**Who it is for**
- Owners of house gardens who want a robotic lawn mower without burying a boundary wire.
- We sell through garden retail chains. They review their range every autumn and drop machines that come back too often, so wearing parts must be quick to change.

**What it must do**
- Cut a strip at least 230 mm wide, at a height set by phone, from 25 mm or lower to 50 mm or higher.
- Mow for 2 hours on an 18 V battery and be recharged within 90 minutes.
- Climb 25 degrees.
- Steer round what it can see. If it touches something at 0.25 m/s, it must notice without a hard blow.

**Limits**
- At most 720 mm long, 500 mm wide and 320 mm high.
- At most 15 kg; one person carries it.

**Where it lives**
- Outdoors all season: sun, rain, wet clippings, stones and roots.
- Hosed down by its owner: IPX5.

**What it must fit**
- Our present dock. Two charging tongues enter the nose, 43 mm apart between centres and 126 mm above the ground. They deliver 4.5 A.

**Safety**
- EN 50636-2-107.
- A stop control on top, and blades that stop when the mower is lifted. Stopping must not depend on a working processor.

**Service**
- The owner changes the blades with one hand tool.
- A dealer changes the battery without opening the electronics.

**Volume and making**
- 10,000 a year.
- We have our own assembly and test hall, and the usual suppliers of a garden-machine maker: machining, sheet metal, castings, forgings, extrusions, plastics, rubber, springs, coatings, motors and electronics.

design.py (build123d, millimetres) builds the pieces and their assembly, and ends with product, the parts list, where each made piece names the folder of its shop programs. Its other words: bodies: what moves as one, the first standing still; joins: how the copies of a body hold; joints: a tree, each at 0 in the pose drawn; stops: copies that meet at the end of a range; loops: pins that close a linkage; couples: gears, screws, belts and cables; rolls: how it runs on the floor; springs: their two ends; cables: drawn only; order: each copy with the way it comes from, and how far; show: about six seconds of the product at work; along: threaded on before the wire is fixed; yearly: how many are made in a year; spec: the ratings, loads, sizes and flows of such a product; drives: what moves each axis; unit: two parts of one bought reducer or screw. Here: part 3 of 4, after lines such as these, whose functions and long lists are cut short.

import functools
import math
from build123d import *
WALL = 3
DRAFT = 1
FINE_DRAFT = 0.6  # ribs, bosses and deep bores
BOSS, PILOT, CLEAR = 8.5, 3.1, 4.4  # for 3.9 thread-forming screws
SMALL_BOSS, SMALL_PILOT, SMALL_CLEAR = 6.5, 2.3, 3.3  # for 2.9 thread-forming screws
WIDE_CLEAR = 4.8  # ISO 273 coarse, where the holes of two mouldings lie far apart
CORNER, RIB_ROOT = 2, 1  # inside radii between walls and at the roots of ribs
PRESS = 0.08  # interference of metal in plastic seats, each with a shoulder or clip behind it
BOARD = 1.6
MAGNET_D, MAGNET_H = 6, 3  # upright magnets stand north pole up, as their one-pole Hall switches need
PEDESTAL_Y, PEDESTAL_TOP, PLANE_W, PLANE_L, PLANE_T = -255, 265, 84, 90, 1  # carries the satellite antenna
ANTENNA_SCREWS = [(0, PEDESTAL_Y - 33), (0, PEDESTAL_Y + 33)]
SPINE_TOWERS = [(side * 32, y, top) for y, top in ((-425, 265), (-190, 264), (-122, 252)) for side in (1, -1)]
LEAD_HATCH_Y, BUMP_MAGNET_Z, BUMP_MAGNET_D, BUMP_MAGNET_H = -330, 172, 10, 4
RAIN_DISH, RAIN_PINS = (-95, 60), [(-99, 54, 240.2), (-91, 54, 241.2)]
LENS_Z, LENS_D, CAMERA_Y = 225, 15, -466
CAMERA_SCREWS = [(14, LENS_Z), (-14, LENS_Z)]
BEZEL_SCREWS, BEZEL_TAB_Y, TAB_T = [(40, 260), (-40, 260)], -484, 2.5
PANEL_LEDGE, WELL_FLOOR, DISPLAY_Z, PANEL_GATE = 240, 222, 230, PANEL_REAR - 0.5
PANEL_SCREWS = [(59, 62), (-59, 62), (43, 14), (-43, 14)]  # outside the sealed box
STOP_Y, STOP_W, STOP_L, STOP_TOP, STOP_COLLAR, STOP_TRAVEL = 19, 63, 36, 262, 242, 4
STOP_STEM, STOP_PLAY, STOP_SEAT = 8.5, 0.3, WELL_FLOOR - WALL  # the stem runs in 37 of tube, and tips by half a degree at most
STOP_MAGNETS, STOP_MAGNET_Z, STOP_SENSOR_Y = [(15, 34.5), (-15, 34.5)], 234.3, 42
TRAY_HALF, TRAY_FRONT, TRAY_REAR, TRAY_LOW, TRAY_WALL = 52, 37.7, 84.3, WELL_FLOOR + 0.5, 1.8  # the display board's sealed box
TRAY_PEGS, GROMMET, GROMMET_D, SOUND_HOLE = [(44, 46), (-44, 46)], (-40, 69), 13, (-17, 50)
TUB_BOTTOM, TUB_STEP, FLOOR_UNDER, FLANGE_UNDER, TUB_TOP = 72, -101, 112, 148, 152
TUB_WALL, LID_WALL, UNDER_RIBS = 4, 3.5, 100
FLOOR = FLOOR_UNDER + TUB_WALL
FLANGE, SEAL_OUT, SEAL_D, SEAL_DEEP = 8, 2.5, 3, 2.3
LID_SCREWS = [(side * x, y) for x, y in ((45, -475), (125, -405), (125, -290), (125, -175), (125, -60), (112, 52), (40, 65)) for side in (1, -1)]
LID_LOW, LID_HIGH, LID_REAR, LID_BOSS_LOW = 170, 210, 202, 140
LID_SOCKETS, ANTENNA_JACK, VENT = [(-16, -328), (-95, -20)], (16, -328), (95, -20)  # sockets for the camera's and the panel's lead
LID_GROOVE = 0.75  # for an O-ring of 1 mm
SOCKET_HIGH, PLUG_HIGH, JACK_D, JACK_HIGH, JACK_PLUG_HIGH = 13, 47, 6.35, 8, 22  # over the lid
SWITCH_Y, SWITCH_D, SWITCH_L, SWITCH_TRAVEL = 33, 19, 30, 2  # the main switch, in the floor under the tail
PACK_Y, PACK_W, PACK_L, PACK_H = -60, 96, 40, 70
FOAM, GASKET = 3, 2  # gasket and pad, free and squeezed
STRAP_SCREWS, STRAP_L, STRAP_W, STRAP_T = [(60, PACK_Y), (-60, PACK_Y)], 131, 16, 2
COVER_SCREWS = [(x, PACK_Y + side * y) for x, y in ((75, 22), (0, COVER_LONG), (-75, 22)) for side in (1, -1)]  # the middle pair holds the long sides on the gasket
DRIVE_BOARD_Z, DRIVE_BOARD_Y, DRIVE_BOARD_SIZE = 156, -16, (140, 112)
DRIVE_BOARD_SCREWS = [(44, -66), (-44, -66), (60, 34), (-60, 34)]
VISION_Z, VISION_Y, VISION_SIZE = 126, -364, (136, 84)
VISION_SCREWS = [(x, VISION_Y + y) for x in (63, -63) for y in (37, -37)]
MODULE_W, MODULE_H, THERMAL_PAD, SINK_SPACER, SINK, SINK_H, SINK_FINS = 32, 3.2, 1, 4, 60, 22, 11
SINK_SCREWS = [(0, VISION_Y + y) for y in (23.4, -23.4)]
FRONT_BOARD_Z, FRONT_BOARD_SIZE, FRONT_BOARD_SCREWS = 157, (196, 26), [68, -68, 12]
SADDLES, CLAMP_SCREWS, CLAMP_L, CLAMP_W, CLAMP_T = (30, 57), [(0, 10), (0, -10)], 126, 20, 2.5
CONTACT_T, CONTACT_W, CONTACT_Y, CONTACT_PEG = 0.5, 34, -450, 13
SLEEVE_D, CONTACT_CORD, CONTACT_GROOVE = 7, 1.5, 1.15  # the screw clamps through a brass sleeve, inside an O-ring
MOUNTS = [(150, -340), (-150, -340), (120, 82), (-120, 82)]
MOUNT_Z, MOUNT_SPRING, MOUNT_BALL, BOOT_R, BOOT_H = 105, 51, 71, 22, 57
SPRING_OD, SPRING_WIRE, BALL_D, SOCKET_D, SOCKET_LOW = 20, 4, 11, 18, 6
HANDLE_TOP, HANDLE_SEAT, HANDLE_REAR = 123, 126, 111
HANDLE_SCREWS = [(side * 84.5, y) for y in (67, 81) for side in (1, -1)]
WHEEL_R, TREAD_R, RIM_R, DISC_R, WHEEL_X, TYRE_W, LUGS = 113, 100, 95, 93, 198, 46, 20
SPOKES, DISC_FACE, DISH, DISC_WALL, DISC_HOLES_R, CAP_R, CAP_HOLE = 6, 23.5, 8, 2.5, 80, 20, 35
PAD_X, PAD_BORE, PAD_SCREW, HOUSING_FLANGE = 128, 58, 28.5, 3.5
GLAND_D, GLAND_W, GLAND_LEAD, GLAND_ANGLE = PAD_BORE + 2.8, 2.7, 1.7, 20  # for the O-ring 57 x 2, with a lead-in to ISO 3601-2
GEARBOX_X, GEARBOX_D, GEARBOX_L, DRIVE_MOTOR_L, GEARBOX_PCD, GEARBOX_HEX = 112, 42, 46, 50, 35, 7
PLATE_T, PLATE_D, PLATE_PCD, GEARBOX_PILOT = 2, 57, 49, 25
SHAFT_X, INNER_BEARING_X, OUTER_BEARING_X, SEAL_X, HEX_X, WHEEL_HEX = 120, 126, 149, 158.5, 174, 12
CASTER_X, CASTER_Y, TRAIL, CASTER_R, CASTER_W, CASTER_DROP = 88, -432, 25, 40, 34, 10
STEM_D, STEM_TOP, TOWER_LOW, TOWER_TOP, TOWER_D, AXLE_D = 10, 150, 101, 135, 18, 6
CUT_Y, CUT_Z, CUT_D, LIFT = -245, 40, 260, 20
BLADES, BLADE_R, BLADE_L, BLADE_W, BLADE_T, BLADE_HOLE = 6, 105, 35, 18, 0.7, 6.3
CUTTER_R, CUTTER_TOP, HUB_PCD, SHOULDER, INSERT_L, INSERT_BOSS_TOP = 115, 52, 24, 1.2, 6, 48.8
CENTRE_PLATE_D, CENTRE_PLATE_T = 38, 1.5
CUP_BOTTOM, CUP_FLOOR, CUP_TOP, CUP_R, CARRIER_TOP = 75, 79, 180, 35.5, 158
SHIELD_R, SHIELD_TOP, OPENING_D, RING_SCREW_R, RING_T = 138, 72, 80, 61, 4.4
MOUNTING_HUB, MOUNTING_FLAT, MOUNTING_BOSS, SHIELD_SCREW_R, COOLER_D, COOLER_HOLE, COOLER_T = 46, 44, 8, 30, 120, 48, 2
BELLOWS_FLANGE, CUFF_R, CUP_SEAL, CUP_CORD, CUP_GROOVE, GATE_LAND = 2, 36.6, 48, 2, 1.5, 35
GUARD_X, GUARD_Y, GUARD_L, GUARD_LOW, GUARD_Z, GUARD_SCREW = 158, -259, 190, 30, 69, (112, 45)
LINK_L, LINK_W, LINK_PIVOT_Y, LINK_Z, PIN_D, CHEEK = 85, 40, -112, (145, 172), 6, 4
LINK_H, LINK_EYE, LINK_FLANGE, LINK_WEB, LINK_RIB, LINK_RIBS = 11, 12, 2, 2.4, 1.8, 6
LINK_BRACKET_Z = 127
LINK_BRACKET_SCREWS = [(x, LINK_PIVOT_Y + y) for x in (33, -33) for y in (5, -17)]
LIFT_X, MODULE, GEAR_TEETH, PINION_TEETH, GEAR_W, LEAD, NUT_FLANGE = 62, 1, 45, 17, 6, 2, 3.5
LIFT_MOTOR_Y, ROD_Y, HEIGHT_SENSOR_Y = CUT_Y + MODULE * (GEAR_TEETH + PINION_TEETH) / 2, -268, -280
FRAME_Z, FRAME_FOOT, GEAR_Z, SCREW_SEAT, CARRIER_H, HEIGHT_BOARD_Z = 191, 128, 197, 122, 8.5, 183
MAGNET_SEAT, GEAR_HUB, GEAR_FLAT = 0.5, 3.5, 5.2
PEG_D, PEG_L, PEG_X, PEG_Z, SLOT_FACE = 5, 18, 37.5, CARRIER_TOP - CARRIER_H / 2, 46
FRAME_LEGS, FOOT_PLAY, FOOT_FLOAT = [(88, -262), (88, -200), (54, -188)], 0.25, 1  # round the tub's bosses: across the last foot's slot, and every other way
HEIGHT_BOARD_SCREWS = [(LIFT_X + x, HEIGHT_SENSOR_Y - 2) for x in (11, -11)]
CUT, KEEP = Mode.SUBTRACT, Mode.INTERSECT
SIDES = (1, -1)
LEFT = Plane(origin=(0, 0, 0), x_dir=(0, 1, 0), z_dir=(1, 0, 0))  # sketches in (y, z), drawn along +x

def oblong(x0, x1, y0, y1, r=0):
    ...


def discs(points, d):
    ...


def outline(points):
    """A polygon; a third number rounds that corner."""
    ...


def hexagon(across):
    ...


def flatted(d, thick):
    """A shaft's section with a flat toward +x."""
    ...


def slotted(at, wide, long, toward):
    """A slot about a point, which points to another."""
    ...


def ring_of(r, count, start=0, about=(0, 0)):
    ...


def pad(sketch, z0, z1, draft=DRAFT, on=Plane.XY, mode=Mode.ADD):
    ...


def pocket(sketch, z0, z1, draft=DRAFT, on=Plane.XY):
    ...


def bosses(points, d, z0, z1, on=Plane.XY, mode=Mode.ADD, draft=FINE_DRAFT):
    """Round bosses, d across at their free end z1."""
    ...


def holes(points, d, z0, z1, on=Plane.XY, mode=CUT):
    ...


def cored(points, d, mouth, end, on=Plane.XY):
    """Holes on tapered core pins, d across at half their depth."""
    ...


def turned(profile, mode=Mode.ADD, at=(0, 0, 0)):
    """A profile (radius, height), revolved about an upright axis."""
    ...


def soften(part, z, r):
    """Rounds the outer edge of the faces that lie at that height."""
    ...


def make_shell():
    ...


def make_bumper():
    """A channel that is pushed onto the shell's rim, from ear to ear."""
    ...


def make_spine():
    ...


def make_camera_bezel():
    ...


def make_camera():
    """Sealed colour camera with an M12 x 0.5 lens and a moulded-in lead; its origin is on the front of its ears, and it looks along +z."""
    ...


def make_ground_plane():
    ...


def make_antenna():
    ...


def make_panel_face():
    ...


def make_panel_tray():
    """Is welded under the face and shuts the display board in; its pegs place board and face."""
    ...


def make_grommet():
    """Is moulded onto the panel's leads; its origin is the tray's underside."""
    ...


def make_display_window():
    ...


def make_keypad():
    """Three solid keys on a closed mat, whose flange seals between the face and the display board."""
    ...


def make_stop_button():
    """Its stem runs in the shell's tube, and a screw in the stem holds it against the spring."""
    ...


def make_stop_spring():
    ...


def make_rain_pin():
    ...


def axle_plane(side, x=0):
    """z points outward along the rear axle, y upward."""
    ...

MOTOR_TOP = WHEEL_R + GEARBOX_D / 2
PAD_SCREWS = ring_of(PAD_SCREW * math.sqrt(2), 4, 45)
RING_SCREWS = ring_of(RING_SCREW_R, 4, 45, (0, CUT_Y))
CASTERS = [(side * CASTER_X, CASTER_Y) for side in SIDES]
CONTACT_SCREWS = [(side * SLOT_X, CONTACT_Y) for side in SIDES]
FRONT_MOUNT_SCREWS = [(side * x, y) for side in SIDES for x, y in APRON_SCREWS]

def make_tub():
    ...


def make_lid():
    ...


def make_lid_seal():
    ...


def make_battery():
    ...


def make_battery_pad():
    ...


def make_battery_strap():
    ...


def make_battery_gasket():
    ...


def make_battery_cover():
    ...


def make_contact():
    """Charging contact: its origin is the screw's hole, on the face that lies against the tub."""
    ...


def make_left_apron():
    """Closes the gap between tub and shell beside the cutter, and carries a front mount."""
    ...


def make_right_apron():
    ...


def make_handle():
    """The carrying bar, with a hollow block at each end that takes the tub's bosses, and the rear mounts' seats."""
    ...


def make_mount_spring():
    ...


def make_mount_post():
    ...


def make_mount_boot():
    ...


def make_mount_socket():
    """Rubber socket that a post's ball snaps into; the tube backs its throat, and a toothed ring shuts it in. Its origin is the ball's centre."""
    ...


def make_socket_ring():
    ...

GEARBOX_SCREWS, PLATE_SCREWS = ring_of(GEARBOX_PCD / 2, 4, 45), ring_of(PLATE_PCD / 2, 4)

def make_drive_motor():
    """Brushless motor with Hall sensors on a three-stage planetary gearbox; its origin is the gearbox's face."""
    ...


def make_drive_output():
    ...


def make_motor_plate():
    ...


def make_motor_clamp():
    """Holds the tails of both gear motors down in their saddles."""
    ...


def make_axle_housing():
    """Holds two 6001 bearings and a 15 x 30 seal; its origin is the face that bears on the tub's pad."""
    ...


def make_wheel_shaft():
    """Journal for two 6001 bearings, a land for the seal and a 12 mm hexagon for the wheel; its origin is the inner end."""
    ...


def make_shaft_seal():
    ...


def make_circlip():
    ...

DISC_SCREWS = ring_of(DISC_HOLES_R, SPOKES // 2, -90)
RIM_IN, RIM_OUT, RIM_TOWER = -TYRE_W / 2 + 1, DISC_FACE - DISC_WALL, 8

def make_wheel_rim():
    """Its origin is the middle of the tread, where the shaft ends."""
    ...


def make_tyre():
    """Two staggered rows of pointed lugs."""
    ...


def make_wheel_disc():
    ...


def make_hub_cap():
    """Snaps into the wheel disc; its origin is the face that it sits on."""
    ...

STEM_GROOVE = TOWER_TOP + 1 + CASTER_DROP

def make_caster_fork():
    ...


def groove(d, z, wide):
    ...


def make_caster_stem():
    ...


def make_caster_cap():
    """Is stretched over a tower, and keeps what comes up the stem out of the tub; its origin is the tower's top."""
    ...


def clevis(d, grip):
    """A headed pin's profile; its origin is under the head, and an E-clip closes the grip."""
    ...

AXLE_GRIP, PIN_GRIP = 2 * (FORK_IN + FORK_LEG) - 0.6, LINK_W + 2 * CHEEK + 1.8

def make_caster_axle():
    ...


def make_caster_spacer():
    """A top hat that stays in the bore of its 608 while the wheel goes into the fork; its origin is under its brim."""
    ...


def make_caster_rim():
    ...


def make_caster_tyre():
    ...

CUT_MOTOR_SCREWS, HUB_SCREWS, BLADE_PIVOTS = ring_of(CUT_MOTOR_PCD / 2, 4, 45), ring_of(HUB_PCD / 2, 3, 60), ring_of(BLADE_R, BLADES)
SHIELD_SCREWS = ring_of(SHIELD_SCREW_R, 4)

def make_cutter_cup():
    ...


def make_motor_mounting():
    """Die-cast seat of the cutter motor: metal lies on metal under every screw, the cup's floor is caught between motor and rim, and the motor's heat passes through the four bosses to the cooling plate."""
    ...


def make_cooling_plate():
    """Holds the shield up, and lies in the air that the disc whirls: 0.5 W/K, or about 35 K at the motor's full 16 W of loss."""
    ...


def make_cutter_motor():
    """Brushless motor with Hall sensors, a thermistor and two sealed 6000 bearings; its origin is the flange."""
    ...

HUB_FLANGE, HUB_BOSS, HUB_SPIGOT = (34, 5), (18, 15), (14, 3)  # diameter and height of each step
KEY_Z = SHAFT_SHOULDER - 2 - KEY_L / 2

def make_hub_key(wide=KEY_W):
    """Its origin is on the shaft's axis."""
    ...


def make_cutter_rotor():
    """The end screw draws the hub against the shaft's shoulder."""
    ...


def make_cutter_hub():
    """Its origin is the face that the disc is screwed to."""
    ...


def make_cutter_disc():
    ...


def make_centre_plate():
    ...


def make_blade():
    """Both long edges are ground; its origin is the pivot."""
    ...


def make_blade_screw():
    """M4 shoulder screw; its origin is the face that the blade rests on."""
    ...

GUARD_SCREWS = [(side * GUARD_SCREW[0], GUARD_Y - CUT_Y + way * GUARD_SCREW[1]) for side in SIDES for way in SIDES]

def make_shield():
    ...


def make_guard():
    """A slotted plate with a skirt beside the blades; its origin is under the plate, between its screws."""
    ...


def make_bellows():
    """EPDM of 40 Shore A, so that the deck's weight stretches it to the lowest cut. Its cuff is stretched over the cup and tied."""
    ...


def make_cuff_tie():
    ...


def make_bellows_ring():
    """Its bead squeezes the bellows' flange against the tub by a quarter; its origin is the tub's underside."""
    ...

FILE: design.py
def make_link():
    """Two flanges, braced by slanted ribs, so that it holds the deck level without twisting. Its origin is the middle of its pivot on the chassis."""
    eyes, bay, rise = [(0, 0), (-LINK_L, 0)], (LINK_L - LINK_EYE) / LINK_RIBS, LINK_H - 2 * LINK_FLANGE + LINK_RIB
    nodes = [((k - LINK_RIBS / 2) * bay - LINK_L / 2, (-1) ** k * rise / 2) for k in range(LINK_RIBS + 1)]  # where the ribs meet the flanges
    nodes = [(nodes[0][0], nodes[1][1]), *nodes, (nodes[-1][0], nodes[-2][1])]
    with BuildSketch() as cells:
        for k in range(LINK_RIBS + 1):
            add(offset(outline(nodes[k:k + 3]), -LINK_RIB / 2, mode=Mode.PRIVATE))
        fillet(cells.vertices(), RIB_ROOT)
    with BuildPart() as link:
        for side in SIDES:
            bosses(eyes, LINK_EYE, 0, side * LINK_W / 2, LEFT)
            pad(oblong(-LINK_L, 0, -LINK_H / 2, LINK_H / 2), 0, side * LINK_W / 2, FINE_DRAFT, LEFT)
            pocket(cells.sketch, side * LINK_W / 2, side * LINK_WEB / 2, FINE_DRAFT, LEFT)
        holes(eyes, PIN_D + 0.1, -LINK_W, LINK_W, LEFT)
    return link.part


def make_link_pin():
    with BuildPart() as pin:
        turned(clevis(PIN_D, PIN_GRIP))
        groove(5, PIN_GRIP, 0.75)
    return pin.part


def make_link_bracket():
    """Its origin is under its foot, below the links' pivots."""
    top, inner, outer = LINK_Z[1] - LINK_BRACKET_Z + 8, LINK_W / 2 + 0.05, LINK_W / 2 + 0.7 + CHEEK
    with BuildPart() as bracket:
        pad(oblong(-39, 39, -23, 11, 5), 0, WALL + top, FINE_DRAFT)
        for x0, x1, y1 in ((-inner, inner, 7.6), (outer, 50, 20), (-50, -outer, 20)):  # between and beside the cheeks
            with BuildPart(mode=CUT) as room:
                pad(oblong(x0, x1, -30, y1, CORNER), WALL, top + 5, -FINE_DRAFT)
                soften(room, WALL, 1.5)
        pocket(oblong(-40, 40, -30, 20), top, top + 5, 0)
        pocket(outline([(-23, 8), (-7.5, top + 1), (-30, top + 1), (-30, 8)]), -30, 30, 0, LEFT)
        holes([(x, y - LINK_PIVOT_Y) for x, y in LINK_BRACKET_SCREWS], CLEAR, 0, WALL)
        holes([(0, z - LINK_BRACKET_Z) for z in LINK_Z], PIN_D + 0.1, -30, 30, LEFT)
    return bracket.part


# ---- height drive
LIFT_MOTOR_SCREWS = ring_of(8.5, 4, 45, (LIFT_X, LIFT_MOTOR_Y))
NUT_SCREWS = [(0, 8), (0, -8)]


def make_lift_frame():
    """The guide rod places it, and the slot in its farthest foot keeps it from turning."""
    top, close, wide = FRAME_Z + WALL, BOSS + FOOT_PLAY, BOSS + FOOT_FLOAT
    with BuildPart() as frame:
        pad(outline([(44, -290, 4), (80, -290, 8), (97, -268, 8), (97, -190, 8), (64, -179, 8), (44, -179, 8)]), top, FRAME_Z)
        bosses(FRAME_LEGS, 13.6, FRAME_Z, FRAME_FOOT - 3)
        for foot in (discs(FRAME_LEGS[:2], wide), slotted(FRAME_LEGS[2], close, wide + FOOT_PLAY, (LIFT_X, ROD_Y))):  # each foot fits over its boss
            pocket(foot, FRAME_FOOT, FRAME_FOOT - 3, -DRAFT)
            pocket(foot, FRAME_FOOT - 1.2, FRAME_FOOT - 3, -30)
        bosses(FRAME_LEGS, 8.6, top, FRAME_FOOT + WALL, mode=CUT)
        holes(FRAME_LEGS, WIDE_CLEAR, FRAME_FOOT, FRAME_FOOT + WALL)
        bosses([(LIFT_X, ROD_Y)], 10, FRAME_Z, CARRIER_TOP + LIFT)  # holds the guide rod and stops the carrier
        cored([(LIFT_X, ROD_Y)], 6.15, CARRIER_TOP + LIFT, FRAME_Z)
        bosses([(LIFT_X, ROD_Y)], 6, CARRIER_TOP + LIFT, CARRIER_TOP + LIFT + 1.3, mode=CUT, draft=30)
        bosses(HEIGHT_BOARD_SCREWS, 6, FRAME_Z, HEIGHT_BOARD_Z + BOARD)
        cored(HEIGHT_BOARD_SCREWS, SMALL_PILOT, HEIGHT_BOARD_Z + BOARD, top)
        holes([(LIFT_X, CUT_Y)], 8 - PRESS, FRAME_Z, top)
        holes([(LIFT_X, LIFT_MOTOR_Y)], 12.1, FRAME_Z, top)
        holes(LIFT_MOTOR_SCREWS, 2.8, FRAME_Z, top)
    return frame.part


def make_nut_carrier():
    """Rides on the nut and the guide rod; its origin is on the screw's axis, in its top."""
    rod, magnet = (0, ROD_Y - CUT_Y), (0, HEIGHT_SENSOR_Y - CUT_Y)
    with BuildPart() as carrier:
        pad(outline([(-12, 12, 6), (-12, -12, 6), (-6, magnet[1] - 6, 5), (6, magnet[1] - 6, 5), (12, -12, 6), (12, 12, 6)]), 0, -WALL)
        bosses([(0, 0)], 14.5, -WALL, -CARRIER_H)
        bosses([rod], 11, -WALL, -CARRIER_H)
        bosses(NUT_SCREWS, 6, -WALL, -CARRIER_H)
        pad(oblong(-1.2, 1.2, rod[1], -10.5), -WALL, -CARRIER_H + 1)
        pad(oblong(SLOT_FACE + 1 - LIFT_X, -5, -4.5, 4.5), 0, -CARRIER_H)
        holes([(0, -CARRIER_H / 2)], PEG_D + 0.1, PEG_X - LIFT_X, PEG_X + PEG_L - LIFT_X, LEFT)
        cored([(0, 0)], 10.4, -CARRIER_H, 0)
        cored([rod], 6.2, -CARRIER_H, 0)
        bosses([magnet], MAGNET_D + 3.2, 0, 1.5)
        holes([magnet], MAGNET_D + 0.15, -MAGNET_SEAT, 1.5)
        cored(NUT_SCREWS, SMALL_PILOT, -CARRIER_H, 0)
    return carrier.part


def make_lift_screw():
    """Tr8 x 2 with a journal at each end; its origin is the lower shoulder."""
    upper = FRAME_Z - SCREW_SEAT - 2.2
    with BuildPart() as screw:
        turned([(0, -6), (2.5, -6), (2.98, -5.5), (2.98, 0), (4, 0), (4, upper), (2.98, upper), (2.98, GEAR_Z - SCREW_SEAT - 3.5), (0, GEAR_Z - SCREW_SEAT - 3.5)])
        pad(flatted(5.96, GEAR_FLAT), GEAR_Z - SCREW_SEAT - 3.5, GEAR_Z + GEAR_W - SCREW_SEAT - 1, 0)
        groove(4, GEAR_Z + GEAR_HUB - SCREW_SEAT - 0.85, 0.75)
    return screw.part


def make_lift_nut():
    with BuildPart() as nut:
        turned([(4.04, -NUT_FLANGE), (11, -NUT_FLANGE), (11, 0), (5.1, 0), (5.1, 8), (4.04, 8)])
        holes(NUT_SCREWS, 3.4, -NUT_FLANGE, 0)
    return nut.part


def gear_outline(teeth, backlash=0.15):
    pitch = MODULE * teeth / 2
    base, tip, root = pitch * math.cos(math.radians(20)), pitch + MODULE, pitch - 1.25 * MODULE
    involute = lambda r: math.sqrt(max(r * r / base**2 - 1, 0)) - math.acos(min(base / r, 1))
    half = lambda r: (math.pi * MODULE / 2 - backlash) / (2 * pitch) + involute(pitch) - involute(r)
    start = max(base, root)
    with BuildSketch() as gear:
        with BuildLine():
            for k in range(teeth):
                at = lambda r, side, k=k: (r * math.cos(a := math.pi / 2 + 2 * math.pi * k / teeth + side * half(r)), r * math.sin(a))
                for side in SIDES:
                    ThreePointArc(at(start, side), at((start + tip) / 2, side), at(tip, side))
                    if start > root:
                        Line(at(root, side), at(start, side))
                Line(at(tip, -1), at(tip, 1))
                Line(at(root, 1), at(root, -1, k + 1))
        make_face()
    return gear.sketch


def make_lift_gear():
    with BuildPart() as gear:
        pad(gear_outline(GEAR_TEETH), 0, GEAR_W, 0)
        turned([(0, GEAR_W), (0, GEAR_HUB), (5.6, GEAR_HUB), (5.8, 2.5), (18.5, 2.5), (18.7, GEAR_W)], CUT)
        bosses([(0, 0)], 11, 0, -2.5)
        pocket(flatted(5.96 - PRESS, GEAR_FLAT - PRESS), -2.5, GEAR_W, 0)
    return gear.part

def make_lift_pinion():
    with BuildPart() as pinion:
        pad(gear_outline(PINION_TEETH), 0, GEAR_W, 0)
        turned([(3.8, GEAR_W), (3.9, 2.5), (5.3, 2.5), (5.4, GEAR_W)], CUT)
        pocket(flatted(4.1, 3.6), 0, GEAR_W, 0)
    return pinion.part


def make_lift_motor():
    """22 mm planetary gear motor with a two-channel Hall encoder: 12 counts a turn, 300 a millimetre of height. Its origin is the gearbox's face."""
    with BuildPart() as motor:
        turned([(2.05, 2), (6, 2), (6, 0), (10.6, 0), (11, -0.4), (11, -17.7), (10.5, -18.1), (10.95, -18.5), (10.95, -49.5), (10.3, -50.1), (10.8, -50.6), (10.8, -58), (10, -59), (0, -59), (0, -4), (2.05, -4)])
        holes(ring_of(8.5, 4, 45), 2.5, -4, 0)
        pad(oblong(-6, 6, 8, 14), -53, -58, 0)  # socket
    return motor.part


def make_lift_motor_shaft():
    with BuildPart() as shaft:
        turned([(0, -3.9), (2, -3.9), (2, 4), (0, 4)])
        pad(flatted(4, 3.5), 4, 12, 0)
    return shaft.part


# ---- circuit boards, each about its middle
DISPLAY_Y, DISPLAY_SIZE, HEIGHT_BOARD_SIZE = 61, (99, 42), (32, 15)
BOARDS = {  # size and mounting holes
    "drive": (DRIVE_BOARD_SIZE, [(x, y - DRIVE_BOARD_Y) for x, y in DRIVE_BOARD_SCREWS]),
    "vision": (VISION_SIZE, [(x, y - VISION_Y) for x, y in VISION_SCREWS + SINK_SCREWS]),
    "display": (DISPLAY_SIZE, [(x, y - DISPLAY_Y) for x, y in TRAY_PEGS]),
    "front": (FRONT_BOARD_SIZE, [(x, 0) for x in FRONT_BOARD_SCREWS]),
    "height": (HEIGHT_BOARD_SIZE, [(x - LIFT_X, 0) for x, y in HEIGHT_BOARD_SCREWS]),
}
BOARD_R, BOARD_HOLE = 3, 3.2
PLUGS = {  # where the leads end on each board
    "drive": {"battery": (26, -47), "charge": (-20, -50), "cutter": (0, -47), "left motor": (60, 19), "right motor": (-60, 19), "lift motor": (63, -10), "height": (63, -28),
              "vision": (-64, -28), "front": (-64, -44.5), "panel": (0, 50)},
    "vision": {"link": (-48, 25), "camera": (-20, 36.5), "antenna": (42, 24)},
    "display": {"link": (-37, -6.5), "rain": (-27, 8)},
    "front": {"link": (-40, 8)},
    "height": {"link": (0, -3.5)},
}


def bare_board(name, pegs=()):
    (wide, long), points = BOARDS[name]
    with BuildPart() as board:
        pad(oblong(-wide / 2, wide / 2, -long / 2, long / 2, BOARD_R), 0, BOARD, 0)
        holes(points, BOARD_HOLE, 0, BOARD)
        for peg in pegs:
            holes([peg], 3, 0, BOARD)
    return board.part


def make_drive_board():
    x, y = PLUGS["drive"]["battery"]
    return bare_board("drive", [(x + side * 10.87, y - 3.18) for side in SIDES])  # the Mega-Fit socket's two pegs


def make_vision_board():
    return bare_board("vision")


def make_display_board():
    return bare_board("display")


def make_front_board():
    return bare_board("front")


def make_height_board():
    return bare_board("height")


def make_vision_module():
    """Processor, memory, flash and their power chip under one can, on a board with castellated edges."""
    with BuildPart() as module:
        pad(oblong(-MODULE_W / 2, MODULE_W / 2, -MODULE_W / 2, MODULE_W / 2), 0, 1, 0)
        pad(oblong(1.5 - MODULE_W / 2, MODULE_W / 2 - 1.5, 1.5 - MODULE_W / 2, MODULE_W / 2 - 1.5, 1), 1, MODULE_H, 0)
    return module.part


def make_thermal_pad():
    with BuildPart() as soft:
        pad(oblong(-14, 14, -14, 14), 0, THERMAL_PAD, 0)
    return soft.part


def sink_section():
    pitch, points = (SINK - 1.5) / (SINK_FINS - 1), [(SINK / 2, 0), (-SINK / 2, 0)]
    for k in (k for k in range(SINK_FINS) if k not in (1, SINK_FINS - 2)):  # two gaps are wide for the screws
        x = -SINK / 2 + k * pitch
        points += [(x, WALL), (x, SINK_H - 3), (x + 1.5, SINK_H - 3), (x + 1.5, WALL)][k == 0 : 4 - (k == SINK_FINS - 1)]
    return points


def make_heat_sink():
    with BuildPart() as sink:
        pad(outline(sink_section()), -SINK / 2, SINK / 2, 0, LEFT)
        holes([(x, y - VISION_Y) for x, y in SINK_SCREWS], SMALL_CLEAR, 0, WALL)
    return sink.part


# ---- standard parts
def screw_shape(d, length, head, high, tip, drive):
    with BuildPart() as screw:
        turned([(0, -length), (d * 0.1 if tip > 1 else d / 2 - tip, -length), (d / 2, tip - length), (d / 2, 0), (head / 2, 0), (head / 2, high * 0.5), (head * 0.33, high), (0, high)])
        if drive == "cross":
            pocket(oblong(-d * 0.5, d * 0.5, -d * 0.1, d * 0.1) + oblong(-d * 0.1, d * 0.1, -d * 0.5, d * 0.5), high, high * 0.4, 0)
        else:
            pocket(hexagon(drive), high, high * 0.35, 0)
    return screw.part


def tapping(d, length):
    return screw_shape(d, length, 1.9 * d, 0.83 * d, 0.8 * d, "cross")


def washer(bore, outside, thick):
    with BuildPart() as ring:
        turned([(bore / 2, 0), (outside / 2, 0), (outside / 2, thick), (bore / 2, thick)])
    return ring.part


def nut(bore, across, high):
    with BuildPart() as hexagonal:
        pad(hexagon(across), 0, high, 0)
        holes([(0, 0)], bore, 0, high)
    return hexagonal.part


def e_clip(groove_d, outside, thick):
    with BuildPart() as clip:
        add(washer(groove_d, outside, thick))
        pocket(oblong(0, outside, -groove_d * 0.42, groove_d * 0.42), 0, thick, 0)
    return clip.part


def bush(bore, outside, length, flange, play=0.06):
    """Its flange's underside is at z = 0."""
    with BuildPart() as sleeve:
        turned([((bore + play) / 2, 1 - length), (outside / 2 - 0.4, 1 - length), (outside / 2, 1.8 - length), (outside / 2, 0), (flange / 2, 0), (flange / 2, 1), ((bore + play) / 2, 1)])
    return sleeve.part


def rod(d, length):
    with BuildPart() as bar:
        turned([(0, 0), (d / 2 - 0.3, 0), (d / 2, 0.3), (d / 2, length - 0.3), (d / 2 - 0.3, length), (0, length)])
    return bar.part


def make_insert():
    with BuildPart() as insert:
        turned([(2, 0), (2.5, 0), (2.5, -INSERT_L), (2, -INSERT_L)])
    return insert.part


def make_lid_socket():
    """M12 panel socket that goes in from inside the lid, with its pigtail; its origin is the face of its flange."""
    with BuildPart() as socket:
        turned([(0, -7), (5, -7), (5, 0), (6, 0), (6, LID_WALL + SOCKET_HIGH - 0.5), (5.5, LID_WALL + SOCKET_HIGH), (0, LID_WALL + SOCKET_HIGH)])
        pad(hexagon(17), -3, 0, 0)
    return socket.part


def make_lead_plug():
    """Moulded M12 plug, keyed, with its coupling nut; its origin is the end of the socket."""
    top = PLUG_HIGH - SOCKET_HIGH
    with BuildPart() as moulded:
        turned([(0, 0), (6, 0), (6, -7), (7.5, -7), (7.5, 5), (6.5, 6), (6.5, top - 12), (4, top), (0, top)])
    return moulded.part


def make_antenna_jack():
    """SMA bulkhead jack with its pigtail; its origin is the face of its flange."""
    with BuildPart() as jack:
        turned([(0, -7), (1.5, -7), (1.5, 0), (JACK_D / 2, 0), (JACK_D / 2, LID_WALL + JACK_HIGH), (0, LID_WALL + JACK_HIGH)])
        pad(hexagon(11), -2, 0, 0)
    return jack.part


def make_antenna_plug():
    with BuildPart() as coupling:
        pad(hexagon(8), -4, 4, 0)
        holes([(0, 0)], 5, 4, JACK_PLUG_HIGH - JACK_HIGH, mode=Mode.ADD)
        holes([(0, 0)], JACK_D, -4, 0)
    return coupling.part


def make_main_switch():
    """Sealed latching push switch for a 19 hole; its origin is the face that lies on the tub."""
    r = SWITCH_D / 2
    with BuildPart() as switch:
        turned([(0, 8 - SWITCH_L), (r - 1, 8 - SWITCH_L), (r - 1, -13), (r, -12), (r, 1.15), (r + 2, 1.15), (r + 2, 0), (12.5, 0), (12.5, 1.5), (11, 2.5), (7.55, 2.5), (7.55, -2 - SWITCH_TRAVEL), (0, -2 - SWITCH_TRAVEL)])
        for side in SIDES:
            pad(oblong(side * 3.6, side * 4.4, -3.15, 3.15), -SWITCH_L, 8 - SWITCH_L, 0)  # tabs, 6.3 x 0.8
    return switch.part


def make_switch_button():
    with BuildPart() as button:
        turned([(0, -2), (7.5, -2), (7.5, 3.5), (7, 4), (0, 4)])
    return button.part


def make_vent():
    with BuildPart() as vent:
        turned([(0, -8), (6, -8), (6, 3), (7.5, 3), (7.5, 6), (6, 7), (0, 7)])
        pad(hexagon(16), 0, 3, 0)
        holes([(0, 0)], 6, -8, 4)
    return vent.part


def make_ring_terminal():
    with BuildPart() as terminal:
        pad(discs([(0, 0)], 8.5) + oblong(0, 9, -2, 2), 0, 0.8, 0)
        holes([(0, 2.45)], 4.9, 7.8, 18.3, LEFT, Mode.ADD)
        holes([(0, 0)], 4.3, 0, 0.8)
    return terminal.part


def o_ring(bore, cord):
    with BuildPart() as ring:
        Torus((bore + cord) / 2, cord / 2)
    return ring.part


def make_lock_nut():
    with BuildPart() as hexagonal:
        pad(hexagon(7), 0, 3.2, 0)
        turned([(0, 3.2), (3.3, 3.2), (2.8, 5), (0, 5)])
        holes([(0, 0)], 4, 0, 5)
    return hexagonal.part


# ---- where the copies stand
OVER, ALONG_X = Rot(180, 0, 0), Rot(0, 90, 0)
CUTTER_AXIS, SWITCH_PLACE = Pos(0, CUT_Y, 0), Pos(0, SWITCH_Y, TUB_BOTTOM) * OVER
CASTER_AXLES = [Pos(x, y + TRAIL, CASTER_R) * ALONG_X for x, y in CASTERS]
LINK_PIVOTS = [(y, z) for y in (LINK_PIVOT_Y, LINK_PIVOT_Y - LINK_L) for z in LINK_Z]
BLADE_PLACES = [CUTTER_AXIS * Rot(0, 0, 360 * k / BLADES) * Pos(BLADE_R, 0, CUT_Z) for k in range(BLADES)]
LID_UNDER, SINK_Z = LID_LOW - LID_WALL, VISION_Z + BOARD + SINK_SPACER
CAMERA_PLACE = Pos(0, CAMERA_Y, LENS_Z) * Rot(90, 0, 0)


def downward(points, z):
    return [Pos(p[0], p[1], z) for p in points]


def upward(points, z):
    return [Pos(p[0], p[1], z) * OVER for p in points]


def on_axles(x, points=((0, 0),), turn=Rot()):
    """Places on the left and then the right half of the rear axle."""
    return [axle_plane(side, x).location * Pos(*p) * turn for side in SIDES for p in points]


if __name__ == "__main__":
    housing_screw, small_screw, magnet = tapping(3.9, 13), tapping(2.9, 9.5), rod(MAGNET_D, MAGNET_H)
    m4_screw = lambda length: screw_shape(4, length, 8, 3.1, 0.45, "cross")
    assembly = Compound(children=[
        Pos() * make_tub(),  # Tub-1
        Pos() * make_lid(),  # Lid-1
        Pos(0, 0, TUB_TOP - SEAL_DEEP) * make_lid_seal(),  # Lid seal-1
        *[at * housing_screw for at in downward(LID_SCREWS, TUB_TOP + LID_WALL)],  # Lid screw
        *[at * o_ring(12, 1) for at in downward(LID_SOCKETS, LID_UNDER + LID_GROOVE / 2) + downward([VENT], LID_LOW - LID_GROOVE / 2)],  # Lid O-ring
        *[at * make_lid_socket() for at in downward(LID_SOCKETS, LID_UNDER)],  # Lid socket
        *[at * nut(12, 15, 2.8) for at in downward(LID_SOCKETS, LID_LOW)],  # Socket nut
        *[at * make_lead_plug() for at in downward(LID_SOCKETS, LID_LOW + SOCKET_HIGH)],  # Lead plug
        Pos(*ANTENNA_JACK, LID_UNDER + LID_GROOVE / 2) * o_ring(6.5, 1),  # Jack O-ring-1
        Pos(*ANTENNA_JACK, LID_UNDER) * make_antenna_jack(),  # Antenna jack-1
        Pos(*ANTENNA_JACK, LID_LOW) * nut(JACK_D, 9.5, 2),  # Jack nut-1
        Pos(*ANTENNA_JACK, LID_LOW + JACK_HIGH) * make_antenna_plug(),  # Antenna plug-1
        Pos(*VENT, LID_LOW) * make_vent(),  # Vent-1
        Pos(*VENT, LID_UNDER) * OVER * nut(12, 15, 2.8),  # Vent nut-1
        SWITCH_PLACE * make_main_switch(),  # Main switch-1
        SWITCH_PLACE * make_switch_button(),  # Main switch button-1
        SWITCH_PLACE * Pos(0, 0, 0.575) * o_ring(SWITCH_D, 1.5),  # Switch O-ring-1
        SWITCH_PLACE * Pos(0, 0, -TUB_WALL) * OVER * nut(SWITCH_D, 22, 3),  # Switch nut-1
        Pos(0, PACK_Y, TUB_BOTTOM) * make_battery(),  # Battery-1
        Pos(0, PACK_Y, TUB_BOTTOM + PACK_H) * make_battery_pad(),  # Battery pad-1
        Pos(0, PACK_Y, TUB_BOTTOM) * make_battery_strap(),  # Battery strap-1
        *[at * housing_screw for at in upward(STRAP_SCREWS, TUB_BOTTOM - STRAP_T)],  # Strap screw
        Pos(0, PACK_Y, TUB_BOTTOM) * make_battery_gasket(),  # Battery gasket-1
        Pos(0, PACK_Y, TUB_BOTTOM) * make_battery_cover(),  # Battery cover-1
        *[at * housing_screw for at in upward(COVER_SCREWS, TUB_BOTTOM - GASKET - WALL)],  # Cover screw
        *[at * make_contact() for at in downward(CONTACT_SCREWS, FLOOR_UNDER)],  # Charging contact
        *[at * washer(4.3, SLEEVE_D, TUB_WALL) for at in downward(CONTACT_SCREWS, FLOOR_UNDER)],  # Contact sleeve
        *[at * o_ring(SLEEVE_D, CONTACT_CORD) for at in downward(CONTACT_SCREWS, FLOOR_UNDER + CONTACT_GROOVE / 2)],  # Contact O-ring
        *[at * washer(4.5, 7, 1) for at in upward(CONTACT_SCREWS, FLOOR_UNDER - CONTACT_T)],  # Bonded seal
        *[at * m4_screw(14) for at in upward(CONTACT_SCREWS, FLOOR_UNDER - CONTACT_T - 1)],  # Contact screw
        *[at * Rot(0, 0, 90) * make_ring_terminal() for at in downward(CONTACT_SCREWS, FLOOR)],  # Ring terminal
        *[at * washer(4.3, 9, 0.8) for at in downward(CONTACT_SCREWS, FLOOR + 0.8)],  # Contact washer
        *[at * make_lock_nut() for at in downward(CONTACT_SCREWS, FLOOR + 1.6)],  # Contact nut
        Pos(0, DRIVE_BOARD_Y, DRIVE_BOARD_Z) * make_drive_board(),  # Drive board-1
        *[at * small_screw for at in downward(DRIVE_BOARD_SCREWS, DRIVE_BOARD_Z + BOARD)],  # Drive board screw
        Pos(0, VISION_Y, VISION_Z) * make_vision_board(),  # Vision board-1
        *[at * small_screw for at in downward(VISION_SCREWS, VISION_Z + BOARD)],  # Vision board screw
        Pos(0, VISION_Y, VISION_Z + BOARD) * make_vision_module(),  # Vision module-1
        Pos(0, VISION_Y, VISION_Z + BOARD + MODULE_H) * make_thermal_pad(),  # Thermal pad-1
        *[at * washer(3.2, 6, SINK_SPACER) for at in downward(SINK_SCREWS, VISION_Z + BOARD)],  # Sink spacer
        Pos(0, VISION_Y, SINK_Z) * make_heat_sink(),  # Heat sink-1
        *[at * tapping(2.9, 16) for at in downward(SINK_SCREWS, SINK_Z + WALL)],  # Sink screw
        Pos(0, CASTER_Y, FRONT_BOARD_Z) * make_front_board(),  # Front board-1
        *[Pos(x, CASTER_Y, FRONT_BOARD_Z + BOARD) * small_screw for x in FRONT_BOARD_SCREWS],  # Front board screw
        Pos() * make_handle(),  # Handle-1
        *[at * housing_screw for at in upward(HANDLE_SCREWS, HANDLE_SEAT - TUB_WALL)],  # Handle screw
        Pos() * make_left_apron(),  # Left apron-1
        Pos() * make_right_apron(),  # Right apron-1
        *[at * housing_screw for at in upward(FRONT_MOUNT_SCREWS, FLOOR_UNDER - TUB_WALL)],  # Apron screw
        *[at * make_mount_spring() for at in downward(MOUNTS, MOUNT_Z)],  # Mount spring
        *[at * make_mount_post() for at in downward(MOUNTS, MOUNT_Z + MOUNT_SPRING)],  # Mount post
        *[at * make_mount_boot() for at in downward(MOUNTS, MOUNT_Z)],  # Mount boot
        *[at * make_mount_socket() for at in downward(MOUNTS, MOUNT_Z + MOUNT_BALL)],  # Mount socket
        *[at * make_socket_ring() for at in downward(MOUNTS, MOUNT_Z + MOUNT_BALL - SOCKET_LOW - 0.3)],  # Socket ring
        Pos() * make_shell(),  # Shell-1
        Pos() * make_bumper(),  # Bumper-1
        Pos() * make_spine(),  # Spine-1
        *[Pos(x, y, top - WALL) * OVER * housing_screw for x, y, top in SPINE_TOWERS],  # Spine screw
        Pos() * make_camera_bezel(),  # Camera bezel-1
        *[Pos(x, BEZEL_TAB_Y + TAB_T, z) * Rot(-90, 0, 0) * small_screw for x, z in BEZEL_SCREWS],  # Bezel screw
        CAMERA_PLACE * make_camera(),  # Camera-1
        *[CAMERA_PLACE * Pos(x, 0, -BOARD) * OVER * small_screw for x, z in CAMERA_SCREWS],  # Camera screw
        Pos(0, PEDESTAL_Y, PEDESTAL_TOP) * make_ground_plane(),  # Ground plane-1
        *[at * small_screw for at in downward(ANTENNA_SCREWS, PEDESTAL_TOP + PLANE_T)],  # Ground plane screw
        Pos(0, PEDESTAL_Y, PEDESTAL_TOP + PLANE_T) * make_antenna(),  # Antenna-1
        *[Pos(at) * make_rain_pin() for at in RAIN_PINS],  # Rain pin
        Pos(0, CASTER_Y, BUMP_MAGNET_Z) * rod(BUMP_MAGNET_D, BUMP_MAGNET_H),  # Bump magnet-1
        Pos(0, DISPLAY_Y, DISPLAY_Z) * make_display_board(),  # Display board-1
        Pos() * make_keypad(),  # Keypad-1
        Pos() * make_panel_face(),  # Panel face-1
        Pos() * make_display_window(),  # Display window-1
        Pos() * make_panel_tray(),  # Panel tray-1
        Pos(*GROMMET, TRAY_LOW) * make_grommet(),  # Panel grommet-1
        Pos(*SOUND_HOLE, TRAY_LOW + TRAY_WALL) * rod(8, 0.7),  # Sound vent-1
        *[at * tapping(2.9, 22) for at in upward(PANEL_SCREWS, WELL_FLOOR - WALL)],  # Panel screw
        Pos() * make_stop_button(),  # Stop button-1
        *[Pos(x, y + MAGNET_H / 2, STOP_MAGNET_Z) * Rot(90, 0, 0) * magnet for x, y in STOP_MAGNETS],  # Stop magnet
        Pos(0, STOP_Y, STOP_SEAT) * OVER * washer(5.3, 15, 1.2),  # Stop washer-1
        Pos(0, STOP_Y, STOP_SEAT - 1.2) * OVER * tapping(4.8, 16),  # Stop screw-1
        Pos(0, STOP_Y, WELL_FLOOR) * make_stop_spring(),  # Stop spring-1
        *[at * make_axle_housing() for at in on_axles(PAD_X)],  # Axle housing
        *[at * o_ring(57.3, 2) for at in on_axles(PAD_X - GLAND_LEAD - GLAND_W / 2)],  # Housing O-ring
        *[at * housing_screw for at in on_axles(PAD_X + HOUSING_FLANGE, PAD_SCREWS)],  # Housing screw
        *[at * make_drive_motor() for at in on_axles(GEARBOX_X)],  # Drive motor
        *[at * make_drive_output() for at in on_axles(GEARBOX_X)],  # Drive output
        *[at * make_motor_plate() for at in on_axles(GEARBOX_X)],  # Motor plate
        *[at * screw_shape(4, 8, 7.6, 2.2, 0.45, 2.5) for at in on_axles(GEARBOX_X + PLATE_T, GEARBOX_SCREWS)],  # Gearbox screw
        *[at * small_screw for at in on_axles(GEARBOX_X, PLATE_SCREWS, OVER)],  # Plate screw
        Pos(0, 0, MOTOR_TOP) * make_motor_clamp(),  # Motor clamp-1
        *[at * small_screw for at in downward(CLAMP_SCREWS, MOTOR_TOP + CLAMP_T)],  # Clamp screw
        *[at * washer(17.3, 28, 8) for at in on_axles(INNER_BEARING_X) + on_axles(OUTER_BEARING_X)],  # Axle bearing
        *[at * washer(12, 17.1, 8) for at in on_axles(INNER_BEARING_X) + on_axles(OUTER_BEARING_X)],  # Axle bearing ring
        *[at * make_shaft_seal() for at in on_axles(SEAL_X)],  # Shaft seal
        *[at * make_wheel_shaft() for at in on_axles(SHAFT_X)],  # Wheel shaft
        *[at * make_circlip() for at in on_axles(INNER_BEARING_X - 1.05)],  # Shaft circlip
        *[at * make_wheel_rim() for at in on_axles(WHEEL_X)],  # Wheel rim
        *[at * make_tyre() for at in on_axles(WHEEL_X)],  # Tyre
        *[at * make_wheel_disc() for at in on_axles(WHEEL_X)],  # Wheel disc
        *[at * tapping(2.9, 16) for at in on_axles(WHEEL_X + RIM_TOWER - WALL, DISC_SCREWS, OVER)],  # Wheel disc screw
        *[at * washer(6.4, 18, 1.6) for at in on_axles(WHEEL_X + WALL)],  # Wheel washer
        *[at * screw_shape(6, 16, 10.5, 3.3, 0.6, 4) for at in on_axles(WHEEL_X + WALL + 1.6)],  # Wheel screw
        *[at * make_hub_cap() for at in on_axles(WHEEL_X + DISC_FACE + 1)],  # Hub cap
        *[at * bush(STEM_D, 12, 9, 18, 0.12) for at in downward(CASTERS, TOWER_TOP) + upward(CASTERS, TOWER_LOW)],  # Caster bush
        *[at * make_caster_fork() for at in downward(CASTERS, 0)],  # Caster fork
        *[at * make_caster_stem() for at in downward(CASTERS, 0)],  # Caster stem
        *[at * e_clip(8, 16, 1) for at in downward(CASTERS, STEM_GROOVE)],  # Stem clip
        *[at * magnet for at in downward(CASTERS, STEM_TOP)],  # Caster magnet
        *[at * make_caster_cap() for at in downward(CASTERS, TOWER_TOP)],  # Caster cap
        *[at * Pos(0, 0, -AXLE_GRIP / 2) * make_caster_axle() for at in CASTER_AXLES],  # Caster axle
        *[at * Pos(0, 0, AXLE_GRIP / 2) * e_clip(5, 11, 0.7) for at in CASTER_AXLES],  # Axle clip
        *[at * make_caster_rim() for at in CASTER_AXLES],  # Caster rim
        *[at * make_caster_tyre() for at in CASTER_AXLES],  # Caster tyre
        *[at * Pos(0, 0, z) * washer(12.7, 22, 7) for z in (CASTER_W / 2 - 7, -CASTER_W / 2) for at in CASTER_AXLES],  # Caster bearing
        *[at * Pos(0, 0, z) * washer(8, 12.5, 7) for z in (CASTER_W / 2 - 7, -CASTER_W / 2) for at in CASTER_AXLES],  # Caster bearing ring
        *[at * Rot(turn, 0, 0) * Pos(0, 0, CASTER_W / 2) * make_caster_spacer() for turn in (0, 180) for at in CASTER_AXLES],  # Caster spacer
        Pos(0, LINK_PIVOT_Y, LINK_BRACKET_Z) * make_link_bracket(),  # Link bracket-1
        *[at * housing_screw for at in downward(LINK_BRACKET_SCREWS, LINK_BRACKET_Z + WALL)],  # Link bracket screw
        *[Pos(0, LINK_PIVOT_Y, z) * make_link() for z in LINK_Z],  # Link
        *[Pos(-PIN_GRIP / 2, y, z) * ALONG_X * make_link_pin() for y, z in LINK_PIVOTS],  # Link pin
        *[Pos(PIN_GRIP / 2, y, z) * ALONG_X * e_clip(5, 11, 0.7) for y, z in LINK_PIVOTS],  # Link clip
        CUTTER_AXIS * make_cutter_cup(),  # Cutter cup-1
        CUTTER_AXIS * make_bellows(),  # Bellows-1
        Pos(0, CUT_Y, CUP_BOTTOM + 0.7) * make_cuff_tie(),  # Cuff tie-1
        Pos(0, CUT_Y, FLOOR_UNDER) * make_bellows_ring(),  # Bellows ring-1
        *[at * housing_screw for at in upward(RING_SCREWS, FLOOR_UNDER - RING_T)],  # Ring screw
        Pos(0, CUT_Y, CUP_FLOOR + CUP_GROOVE / 2) * o_ring(CUP_SEAL, CUP_CORD),  # Cup O-ring-1
        Pos(0, CUT_Y, CUP_FLOOR) * make_cutter_motor(),  # Cutter motor-1
        Pos(0, CUT_Y, CUP_FLOOR) * make_cutter_rotor(),  # Cutter rotor-1
        CUTTER_AXIS * make_shield(),  # Shield-1
        CUTTER_AXIS * make_motor_mounting(),  # Motor mounting-1
        *[CUTTER_AXIS * at * m4_screw(12) for at in upward(CUT_MOTOR_SCREWS, SHIELD_TOP)],  # Cutter motor screw
        Pos(0, CUT_Y, SHIELD_TOP - TUB_WALL - COOLER_T) * make_cooling_plate(),  # Cooling plate-1
        *[CUTTER_AXIS * at * m4_screw(8) for at in upward(SHIELD_SCREWS, SHIELD_TOP - TUB_WALL - COOLER_T)],  # Shield screw
        *[Pos(side * GUARD_SCREW[0], GUARD_Y, GUARD_Z) * Rot(0, 0, 180 * (side < 0)) * make_guard() for side in SIDES],  # Guard
        *[CUTTER_AXIS * at * housing_screw for at in downward(GUARD_SCREWS, GUARD_Z + WALL)],  # Guard screw
        Pos(0, CUT_Y, CUTTER_TOP) * make_cutter_hub(),  # Cutter hub-1
        Pos(0, CUT_Y, CUP_FLOOR + KEY_Z) * make_hub_key(),  # Hub key-1
        Pos(0, CUT_Y, CUTTER_TOP - HUB_SPIGOT[1]) * OVER * washer(4.3, 12, 1),  # Hub washer-1
        Pos(0, CUT_Y, CUTTER_TOP - HUB_SPIGOT[1] - 1) * OVER * m4_screw(12),  # Hub screw-1
        CUTTER_AXIS * make_cutter_disc(),  # Cutter disc-1
        Pos(0, CUT_Y, CUTTER_TOP - WALL - CENTRE_PLATE_T) * make_centre_plate(),  # Centre plate-1
        *[CUTTER_AXIS * at * m4_screw(10) for at in upward(HUB_SCREWS, CUTTER_TOP - WALL - CENTRE_PLATE_T)],  # Cutter disc screw
        *[at * Pos(0, 0, SHOULDER) * OVER * make_insert() for at in BLADE_PLACES],  # Blade insert
        *[at * make_blade() for at in BLADE_PLACES],  # Blade
        *[at * make_blade_screw() for at in BLADE_PLACES],  # Blade screw
        Pos() * make_lift_frame(),  # Lift frame-1
        *[at * housing_screw for at in downward(FRAME_LEGS, FRAME_FOOT + WALL)],  # Frame screw
        *[at * bush(6, 8, 4, 12) for at in downward([(LIFT_X, CUT_Y)], SCREW_SEAT) + upward([(LIFT_X, CUT_Y)], FRAME_Z)],  # Lift bush

        Pos(LIFT_X, ROD_Y, FLOOR) * rod(6, 75),  # Guide rod-1
        Pos(LIFT_X, CUT_Y, SCREW_SEAT + 1) * make_lift_screw(),  # Lift screw-1
        Pos(LIFT_X, CUT_Y, CARRIER_TOP - CARRIER_H) * make_lift_nut(),  # Lift nut-1
        Pos(LIFT_X, CUT_Y, CARRIER_TOP) * make_nut_carrier(),  # Nut carrier-1
        *[Pos(LIFT_X, CUT_Y) * at * small_screw for at in upward(NUT_SCREWS, CARRIER_TOP - CARRIER_H - NUT_FLANGE)],  # Nut screw
        Pos(PEG_X, CUT_Y, PEG_Z) * ALONG_X * rod(PEG_D, PEG_L),  # Lift peg-1
        Pos(LIFT_X, HEIGHT_SENSOR_Y, CARRIER_TOP - MAGNET_SEAT) * magnet,  # Height magnet-1
        Pos(LIFT_X, CUT_Y, GEAR_Z) * make_lift_gear(),  # Lift gear-1
        Pos(LIFT_X, CUT_Y, GEAR_Z + GEAR_HUB + 0.15) * e_clip(4, 9, 0.7),  # Gear clip-1
        Pos(LIFT_X, LIFT_MOTOR_Y, GEAR_Z) * make_lift_pinion(),  # Lift pinion-1
        Pos(LIFT_X, LIFT_MOTOR_Y, FRAME_Z) * make_lift_motor(),  # Lift motor-1
        Pos(LIFT_X, LIFT_MOTOR_Y, FRAME_Z) * make_lift_motor_shaft(),  # Lift motor shaft-1
        *[at * screw_shape(2.5, 6, 5, 2.1, 0.3, "cross") for at in downward(LIFT_MOTOR_SCREWS, FRAME_Z + WALL)],  # Lift motor screw
        Pos(LIFT_X, HEIGHT_BOARD_SCREWS[0][1], HEIGHT_BOARD_Z) * make_height_board(),  # Height board-1
        *[at * small_screw for at in upward(HEIGHT_BOARD_SCREWS, HEIGHT_BOARD_Z)],  # Height board screw
    ])


# ---- the product
def copies(name, count, first=1, step=1):
    return [f"{name}-{first + k * step}" for k in range(count)]


def made(folder, material, finish):
    return {"folder": folder, "material": material, "finish": finish}


def bought(name, material=None, finish=None, grams=None, **more):
    return {"bought": name, **{k: v for k, v in dict(material=material, finish=finish, grams=grams).items() if v}, **more}


def tapped(points, d, pitch, z0, z1):
    return [{"male": False, "d": d, "pitch": pitch, "from": [x, y, z0], "to": [x, y, z1]} for x, y in points]


def put(names, way=None, travel=None, **more):
    return {"put": [names] if isinstance(names, str) else names, **({"from": list(way), "travel": travel} if way else {}), **more}


def hinge(name, on, moves, at, axis, **more):
    return {"name": name, "type": "hinge", "on": on, "moves": moves, "at": list(at), "axis": list(axis), **more}


WHITE, BLACK, GREY = "#f2f2f0 plastic", "#17181a plastic", "#3a3c40 plastic"
UP, DOWN, AHEAD, BEHIND, ACROSS = (0, 0, 1), (0, 0, -1), (0, -1, 0), (0, 1, 0), (1, 0, 0)
HANDS = [(1, "left", 1), (2, "right", -1)]
DRIVE_UNIT = "brushless planetary gear motor 42 mm with Hall sensors, 18 V, 30 W, 100:1, 42 rpm, 5 N m"
CUTTER_UNIT = "brushless motor 57 mm with Hall sensors, thermistor, sealed bearings and a keyed shaft, 18 V, 65 W, 2600 rpm, 0.24 N m"
LIFT_UNIT = "brushed motor 22 mm with 19:1 planetary gearbox and Hall encoder, 12 V, 0.45 A, 400 rpm, 0.07 N m"
AXLE_BEARING, CASTER_BEARING = "ball bearing 6001-2RS, 12 x 28 x 8", "ball bearing 608-2RS, 8 x 22 x 7"
LEAD_SCREW = "lead screw Tr8 x 2 with machined ends and flanged nut"
HOUSING_SCREWS = ["Lid", "Strap", "Cover", "Handle", "Apron", "Spine", "Housing", "Link bracket", "Ring", "Guard", "Frame"]
SMALL_SCREWS = ["Drive board", "Vision board", "Front board", "Height board", "Bezel", "Camera", "Ground plane", "Plate", "Clamp", "Nut"]
SWITCH_UNIT = "main switch, latching push button 19 mm, 20 A at 24 V DC, IP67"


def thread(male, d, pitch, z0, z1):
    return [{"male": male, "d": d, "pitch": pitch, "from": [0, 0, z0], "to": [0, 0, z1]}]


PIECES = {
    "Tub": made("tub", "PP-GF30", BLACK),
    "Lid": made("lid", "PC-ABS", BLACK),
    "Battery strap": made("battery_strap", "galvanised steel DX51D", "zinc steel"),
    "Battery gasket": made("battery_gasket", "foam", "black rubber"),
    "Battery cover": made("battery_cover", "PP-GF30", BLACK),
    "Charging contact": made("contact", "phosphor bronze", "nickel"),
    "Drive board": made("drive_board", "FR4", "green plastic"),
    "Vision board": made("vision_board", "FR4", "green plastic"),
    "Front board": made("front_board", "FR4", "green plastic"),
    "Height board": made("height_board", "FR4", "green plastic"),
    "Display board": made("display_board", "FR4", "green plastic"),
    "Heat sink": made("heat_sink", "aluminium 6063-T6", "aluminium"),
    "Handle": made("handle", "PP-GF30", GREY),
    "Left apron": made("left_apron", "PP-GF30", BLACK),
    "Right apron": made("right_apron", "PP-GF30", BLACK),
    "Mount spring": made("mount_spring", "stainless steel 304", "stainless steel"),
    "Mount post": made("mount_post", "acetal (POM)", BLACK),
    "Mount boot": made("mount_boot", "rubber EPDM", "#3a3c40 rubber"),
    "Mount socket": made("mount_socket", "rubber EPDM", "black rubber"),
    "Shell": made("shell", "ASA", WHITE),
    "Bumper": made("bumper", "TPE", "black rubber"),
    "Spine": made("spine", "ASA", WHITE),
    "Camera bezel": made("camera_bezel", "ASA", WHITE),
    "Ground plane": made("ground_plane", "aluminium 5052-H32", "aluminium"),
    "Rain pin": made("rain_pin", "stainless steel 304", "stainless steel"),
    "Keypad": made("keypad", "silicone", "#26272a rubber"),
    "Panel face": made("panel_face", "PC", BLACK),
    "Display window": made("display_window", "PC", "#222428 plastic"),
    "Panel tray": made("panel_tray", "PC", BLACK),
    "Stop button": made("stop_button", "ASA", "#d8201c plastic"),
    "Stop spring": made("stop_spring", "stainless steel 304", "stainless steel"),
    "Axle housing": made("axle_housing", "PA6-GF30", BLACK),
    "Motor plate": made("motor_plate", "galvanised steel DX51D", "zinc steel"),
    "Motor clamp": made("motor_clamp", "galvanised steel DX51D", "zinc steel"),
    "Wheel shaft": made("wheel_shaft", "stainless steel 303", "stainless steel"),
    "Wheel rim": made("wheel_rim", "PP-GF30", BLACK),
    "Tyre": made("tyre", "TPE", "#232426 rubber"),
    "Wheel disc": made("wheel_disc", "ASA", WHITE),
    "Hub cap": made("hub_cap", "PP", BLACK),
    "Caster fork": made("caster_fork", "PA6-GF30", BLACK),
    "Caster stem": made("caster_stem", "stainless steel 430", "stainless steel"),
    "Caster cap": made("caster_cap", "rubber EPDM", "black rubber"),
    "Caster axle": made("caster_axle", "stainless steel 304", "stainless steel"),
    "Caster rim": made("caster_rim", "PP-GF30", BLACK),
    "Caster tyre": made("caster_tyre", "TPE", "#232426 rubber"),
    "Link bracket": made("link_bracket", "PA6-GF30", BLACK),
    "Link": made("link", "PA6-GF30", BLACK),
    "Link pin": made("link_pin", "stainless steel 304", "stainless steel"),
    "Cutter cup": made("cutter_cup", "PP-GF30", BLACK),
    "Motor mounting": made("motor_mounting", "aluminium A380", "aluminium"),
    "Cooling plate": made("cooling_plate", "aluminium 5052-H32", "aluminium"),
    "Bellows": made("bellows", "rubber EPDM", "black rubber"),
    "Bellows ring": made("bellows_ring", "PP-GF30", BLACK),
    "Shield": made("shield", "PP-GF30", BLACK),
    "Guard": made("guard", "PP-GF30", BLACK),
    "Cutter hub": made("cutter_hub", "aluminium 6061-T6", "aluminium"),
    "Cutter disc": made("cutter_disc", "PA6-GF30", BLACK),
    "Centre plate": made("centre_plate", "stainless steel 304", "stainless steel"),
    "Blade": made("blade", "stainless steel 420", "stainless steel"),
    "Blade screw": made("blade_screw", "stainless steel 304", "stainless steel"),
    "Lift frame": made("lift_frame", "PA6-GF30", BLACK),
    "Nut carrier": made("nut_carrier", "PA6-GF30", BLACK),
    "Lift gear": made("lift_gear", "acetal (POM)", WHITE),
    "Lift pinion": made("lift_pinion", "PA6", WHITE),
    **{f"{name} screw": bought("TAPPING 3.9x13") for name in HOUSING_SCREWS},
    **{f"{name} screw": bought("TAPPING 2.9x9.5") for name in SMALL_SCREWS},
    **{f"{name} magnet": bought("MAGNET 6x3") for name in ("Caster", "Height", "Stop")},
    "Bump magnet": bought("MAGNET 10x4"),
    "Stop screw": bought("TAPPING 4.8x16"),
    "Stop washer": bought("large or penny washer ISO7093 M5, 15 x 1.2", "stainless steel", "stainless steel", 1.4),
    "Panel grommet": bought("sealing grommet for a 13 hole, moulded onto its leads", "rubber EPDM", "black rubber", 1),
    "Sound vent": bought("acoustic membrane vent 8 mm on a self-adhesive polyester ring, IP67", "PET", WHITE, 0.1),
    "Sink screw": bought("TAPPING 2.9x16"),
    "Sink spacer": bought("round spacer 3.2 x 6 x 4", "PA6", WHITE, 0.1),
    "Thermal pad": bought("thermal pad 28 x 28 x 1, 3 W/mK", "silicone", "#8fa3b8 rubber", 2),
    "Socket ring": bought("toothed push-in retaining ring for an 18 bore", "stainless spring steel 301", "stainless steel", 0.3, flexible=True),
    "Cuff tie": bought("cable tie 3.6 x 300, UV-proof", "PA6", BLACK, 1.2, flexible=True),
    "Wheel disc screw": bought("TAPPING 2.9x16"),
    "Panel screw": bought("TAPPING 2.9x22"),
    "Contact screw": bought("ISO7045 M4x14"),
    "Contact washer": bought("ISO7089 M4"),
    "Contact nut": bought("ISO10511 M4"),
    "Contact O-ring": bought("ORING 7x1.5"),
    "Contact sleeve": bought("round spacer 4.3 x 7 x 4, nickel-plated brass", "brass", "nickel", 0.8),
    "Bonded seal": bought("bonded seal M4, 4.5 x 7 x 1, nitrile", "stainless steel", "stainless steel", 0.2),
    "Battery pad": bought("self-adhesive closed-cell foam tape 20 x 3, 80 long", "foam", "black rubber", 0.7),
    "Gearbox screw": bought("ISO7380 M4x8"),
    "Wheel screw": bought("ISO7380 M6x16"),
    "Cutter motor screw": bought("ISO7045 M4x12"),
    "Shield screw": bought("ISO7045 M4x8"),
    "Cutter disc screw": bought("ISO7045 M4x10"),
    "Lift motor screw": bought("ISO7045 M2.5x6"),
    "Hub screw": bought("ISO7045 M4x12"),
    "Hub washer": bought("large or penny washer ISO7093 M4, 12 x 1", "stainless steel", "stainless steel", 0.8),
    "Hub key": bought("parallel key DIN 6885 A 2 x 2 x 10", "stainless steel", "stainless steel", 0.3),
    "Blade insert": bought("INSERT M4x6"),
    "Stem clip": bought("DIN6799 8"),
    "Axle clip": bought("DIN6799 5"),
    "Link clip": bought("DIN6799 5"),
    "Gear clip": bought("DIN6799 4"),
    "Lift peg": bought("ISO2338 5x18"),
    "Guide rod": bought("ISO2338 6x75"),
    "Lid socket": bought("M12 panel socket, 8 poles, rear mounting, IP67, with pigtail and plug", "brass", "nickel", 16, threads=thread(True, 12, 1, 0, LID_WALL + SOCKET_HIGH)),
    "Socket nut": bought("thin panel nut M12x1, hexagon 15, 2.8 thick, brass", "brass", "nickel", 2, threads=thread(False, 12, 1, 0, 2.8)),
    "Lead plug": bought("M12 plug, 8 poles, IP67, moulded onto its lead", "PA6", BLACK, 14, threads=thread(False, 12, 1, -7, 0)),
    "Antenna jack": bought("SMA bulkhead jack, IP67, with 1.13 mm pigtail and U.FL plug", "brass", "brass", 4, threads=thread(True, JACK_D, 0.7, 0, LID_WALL + JACK_HIGH)),
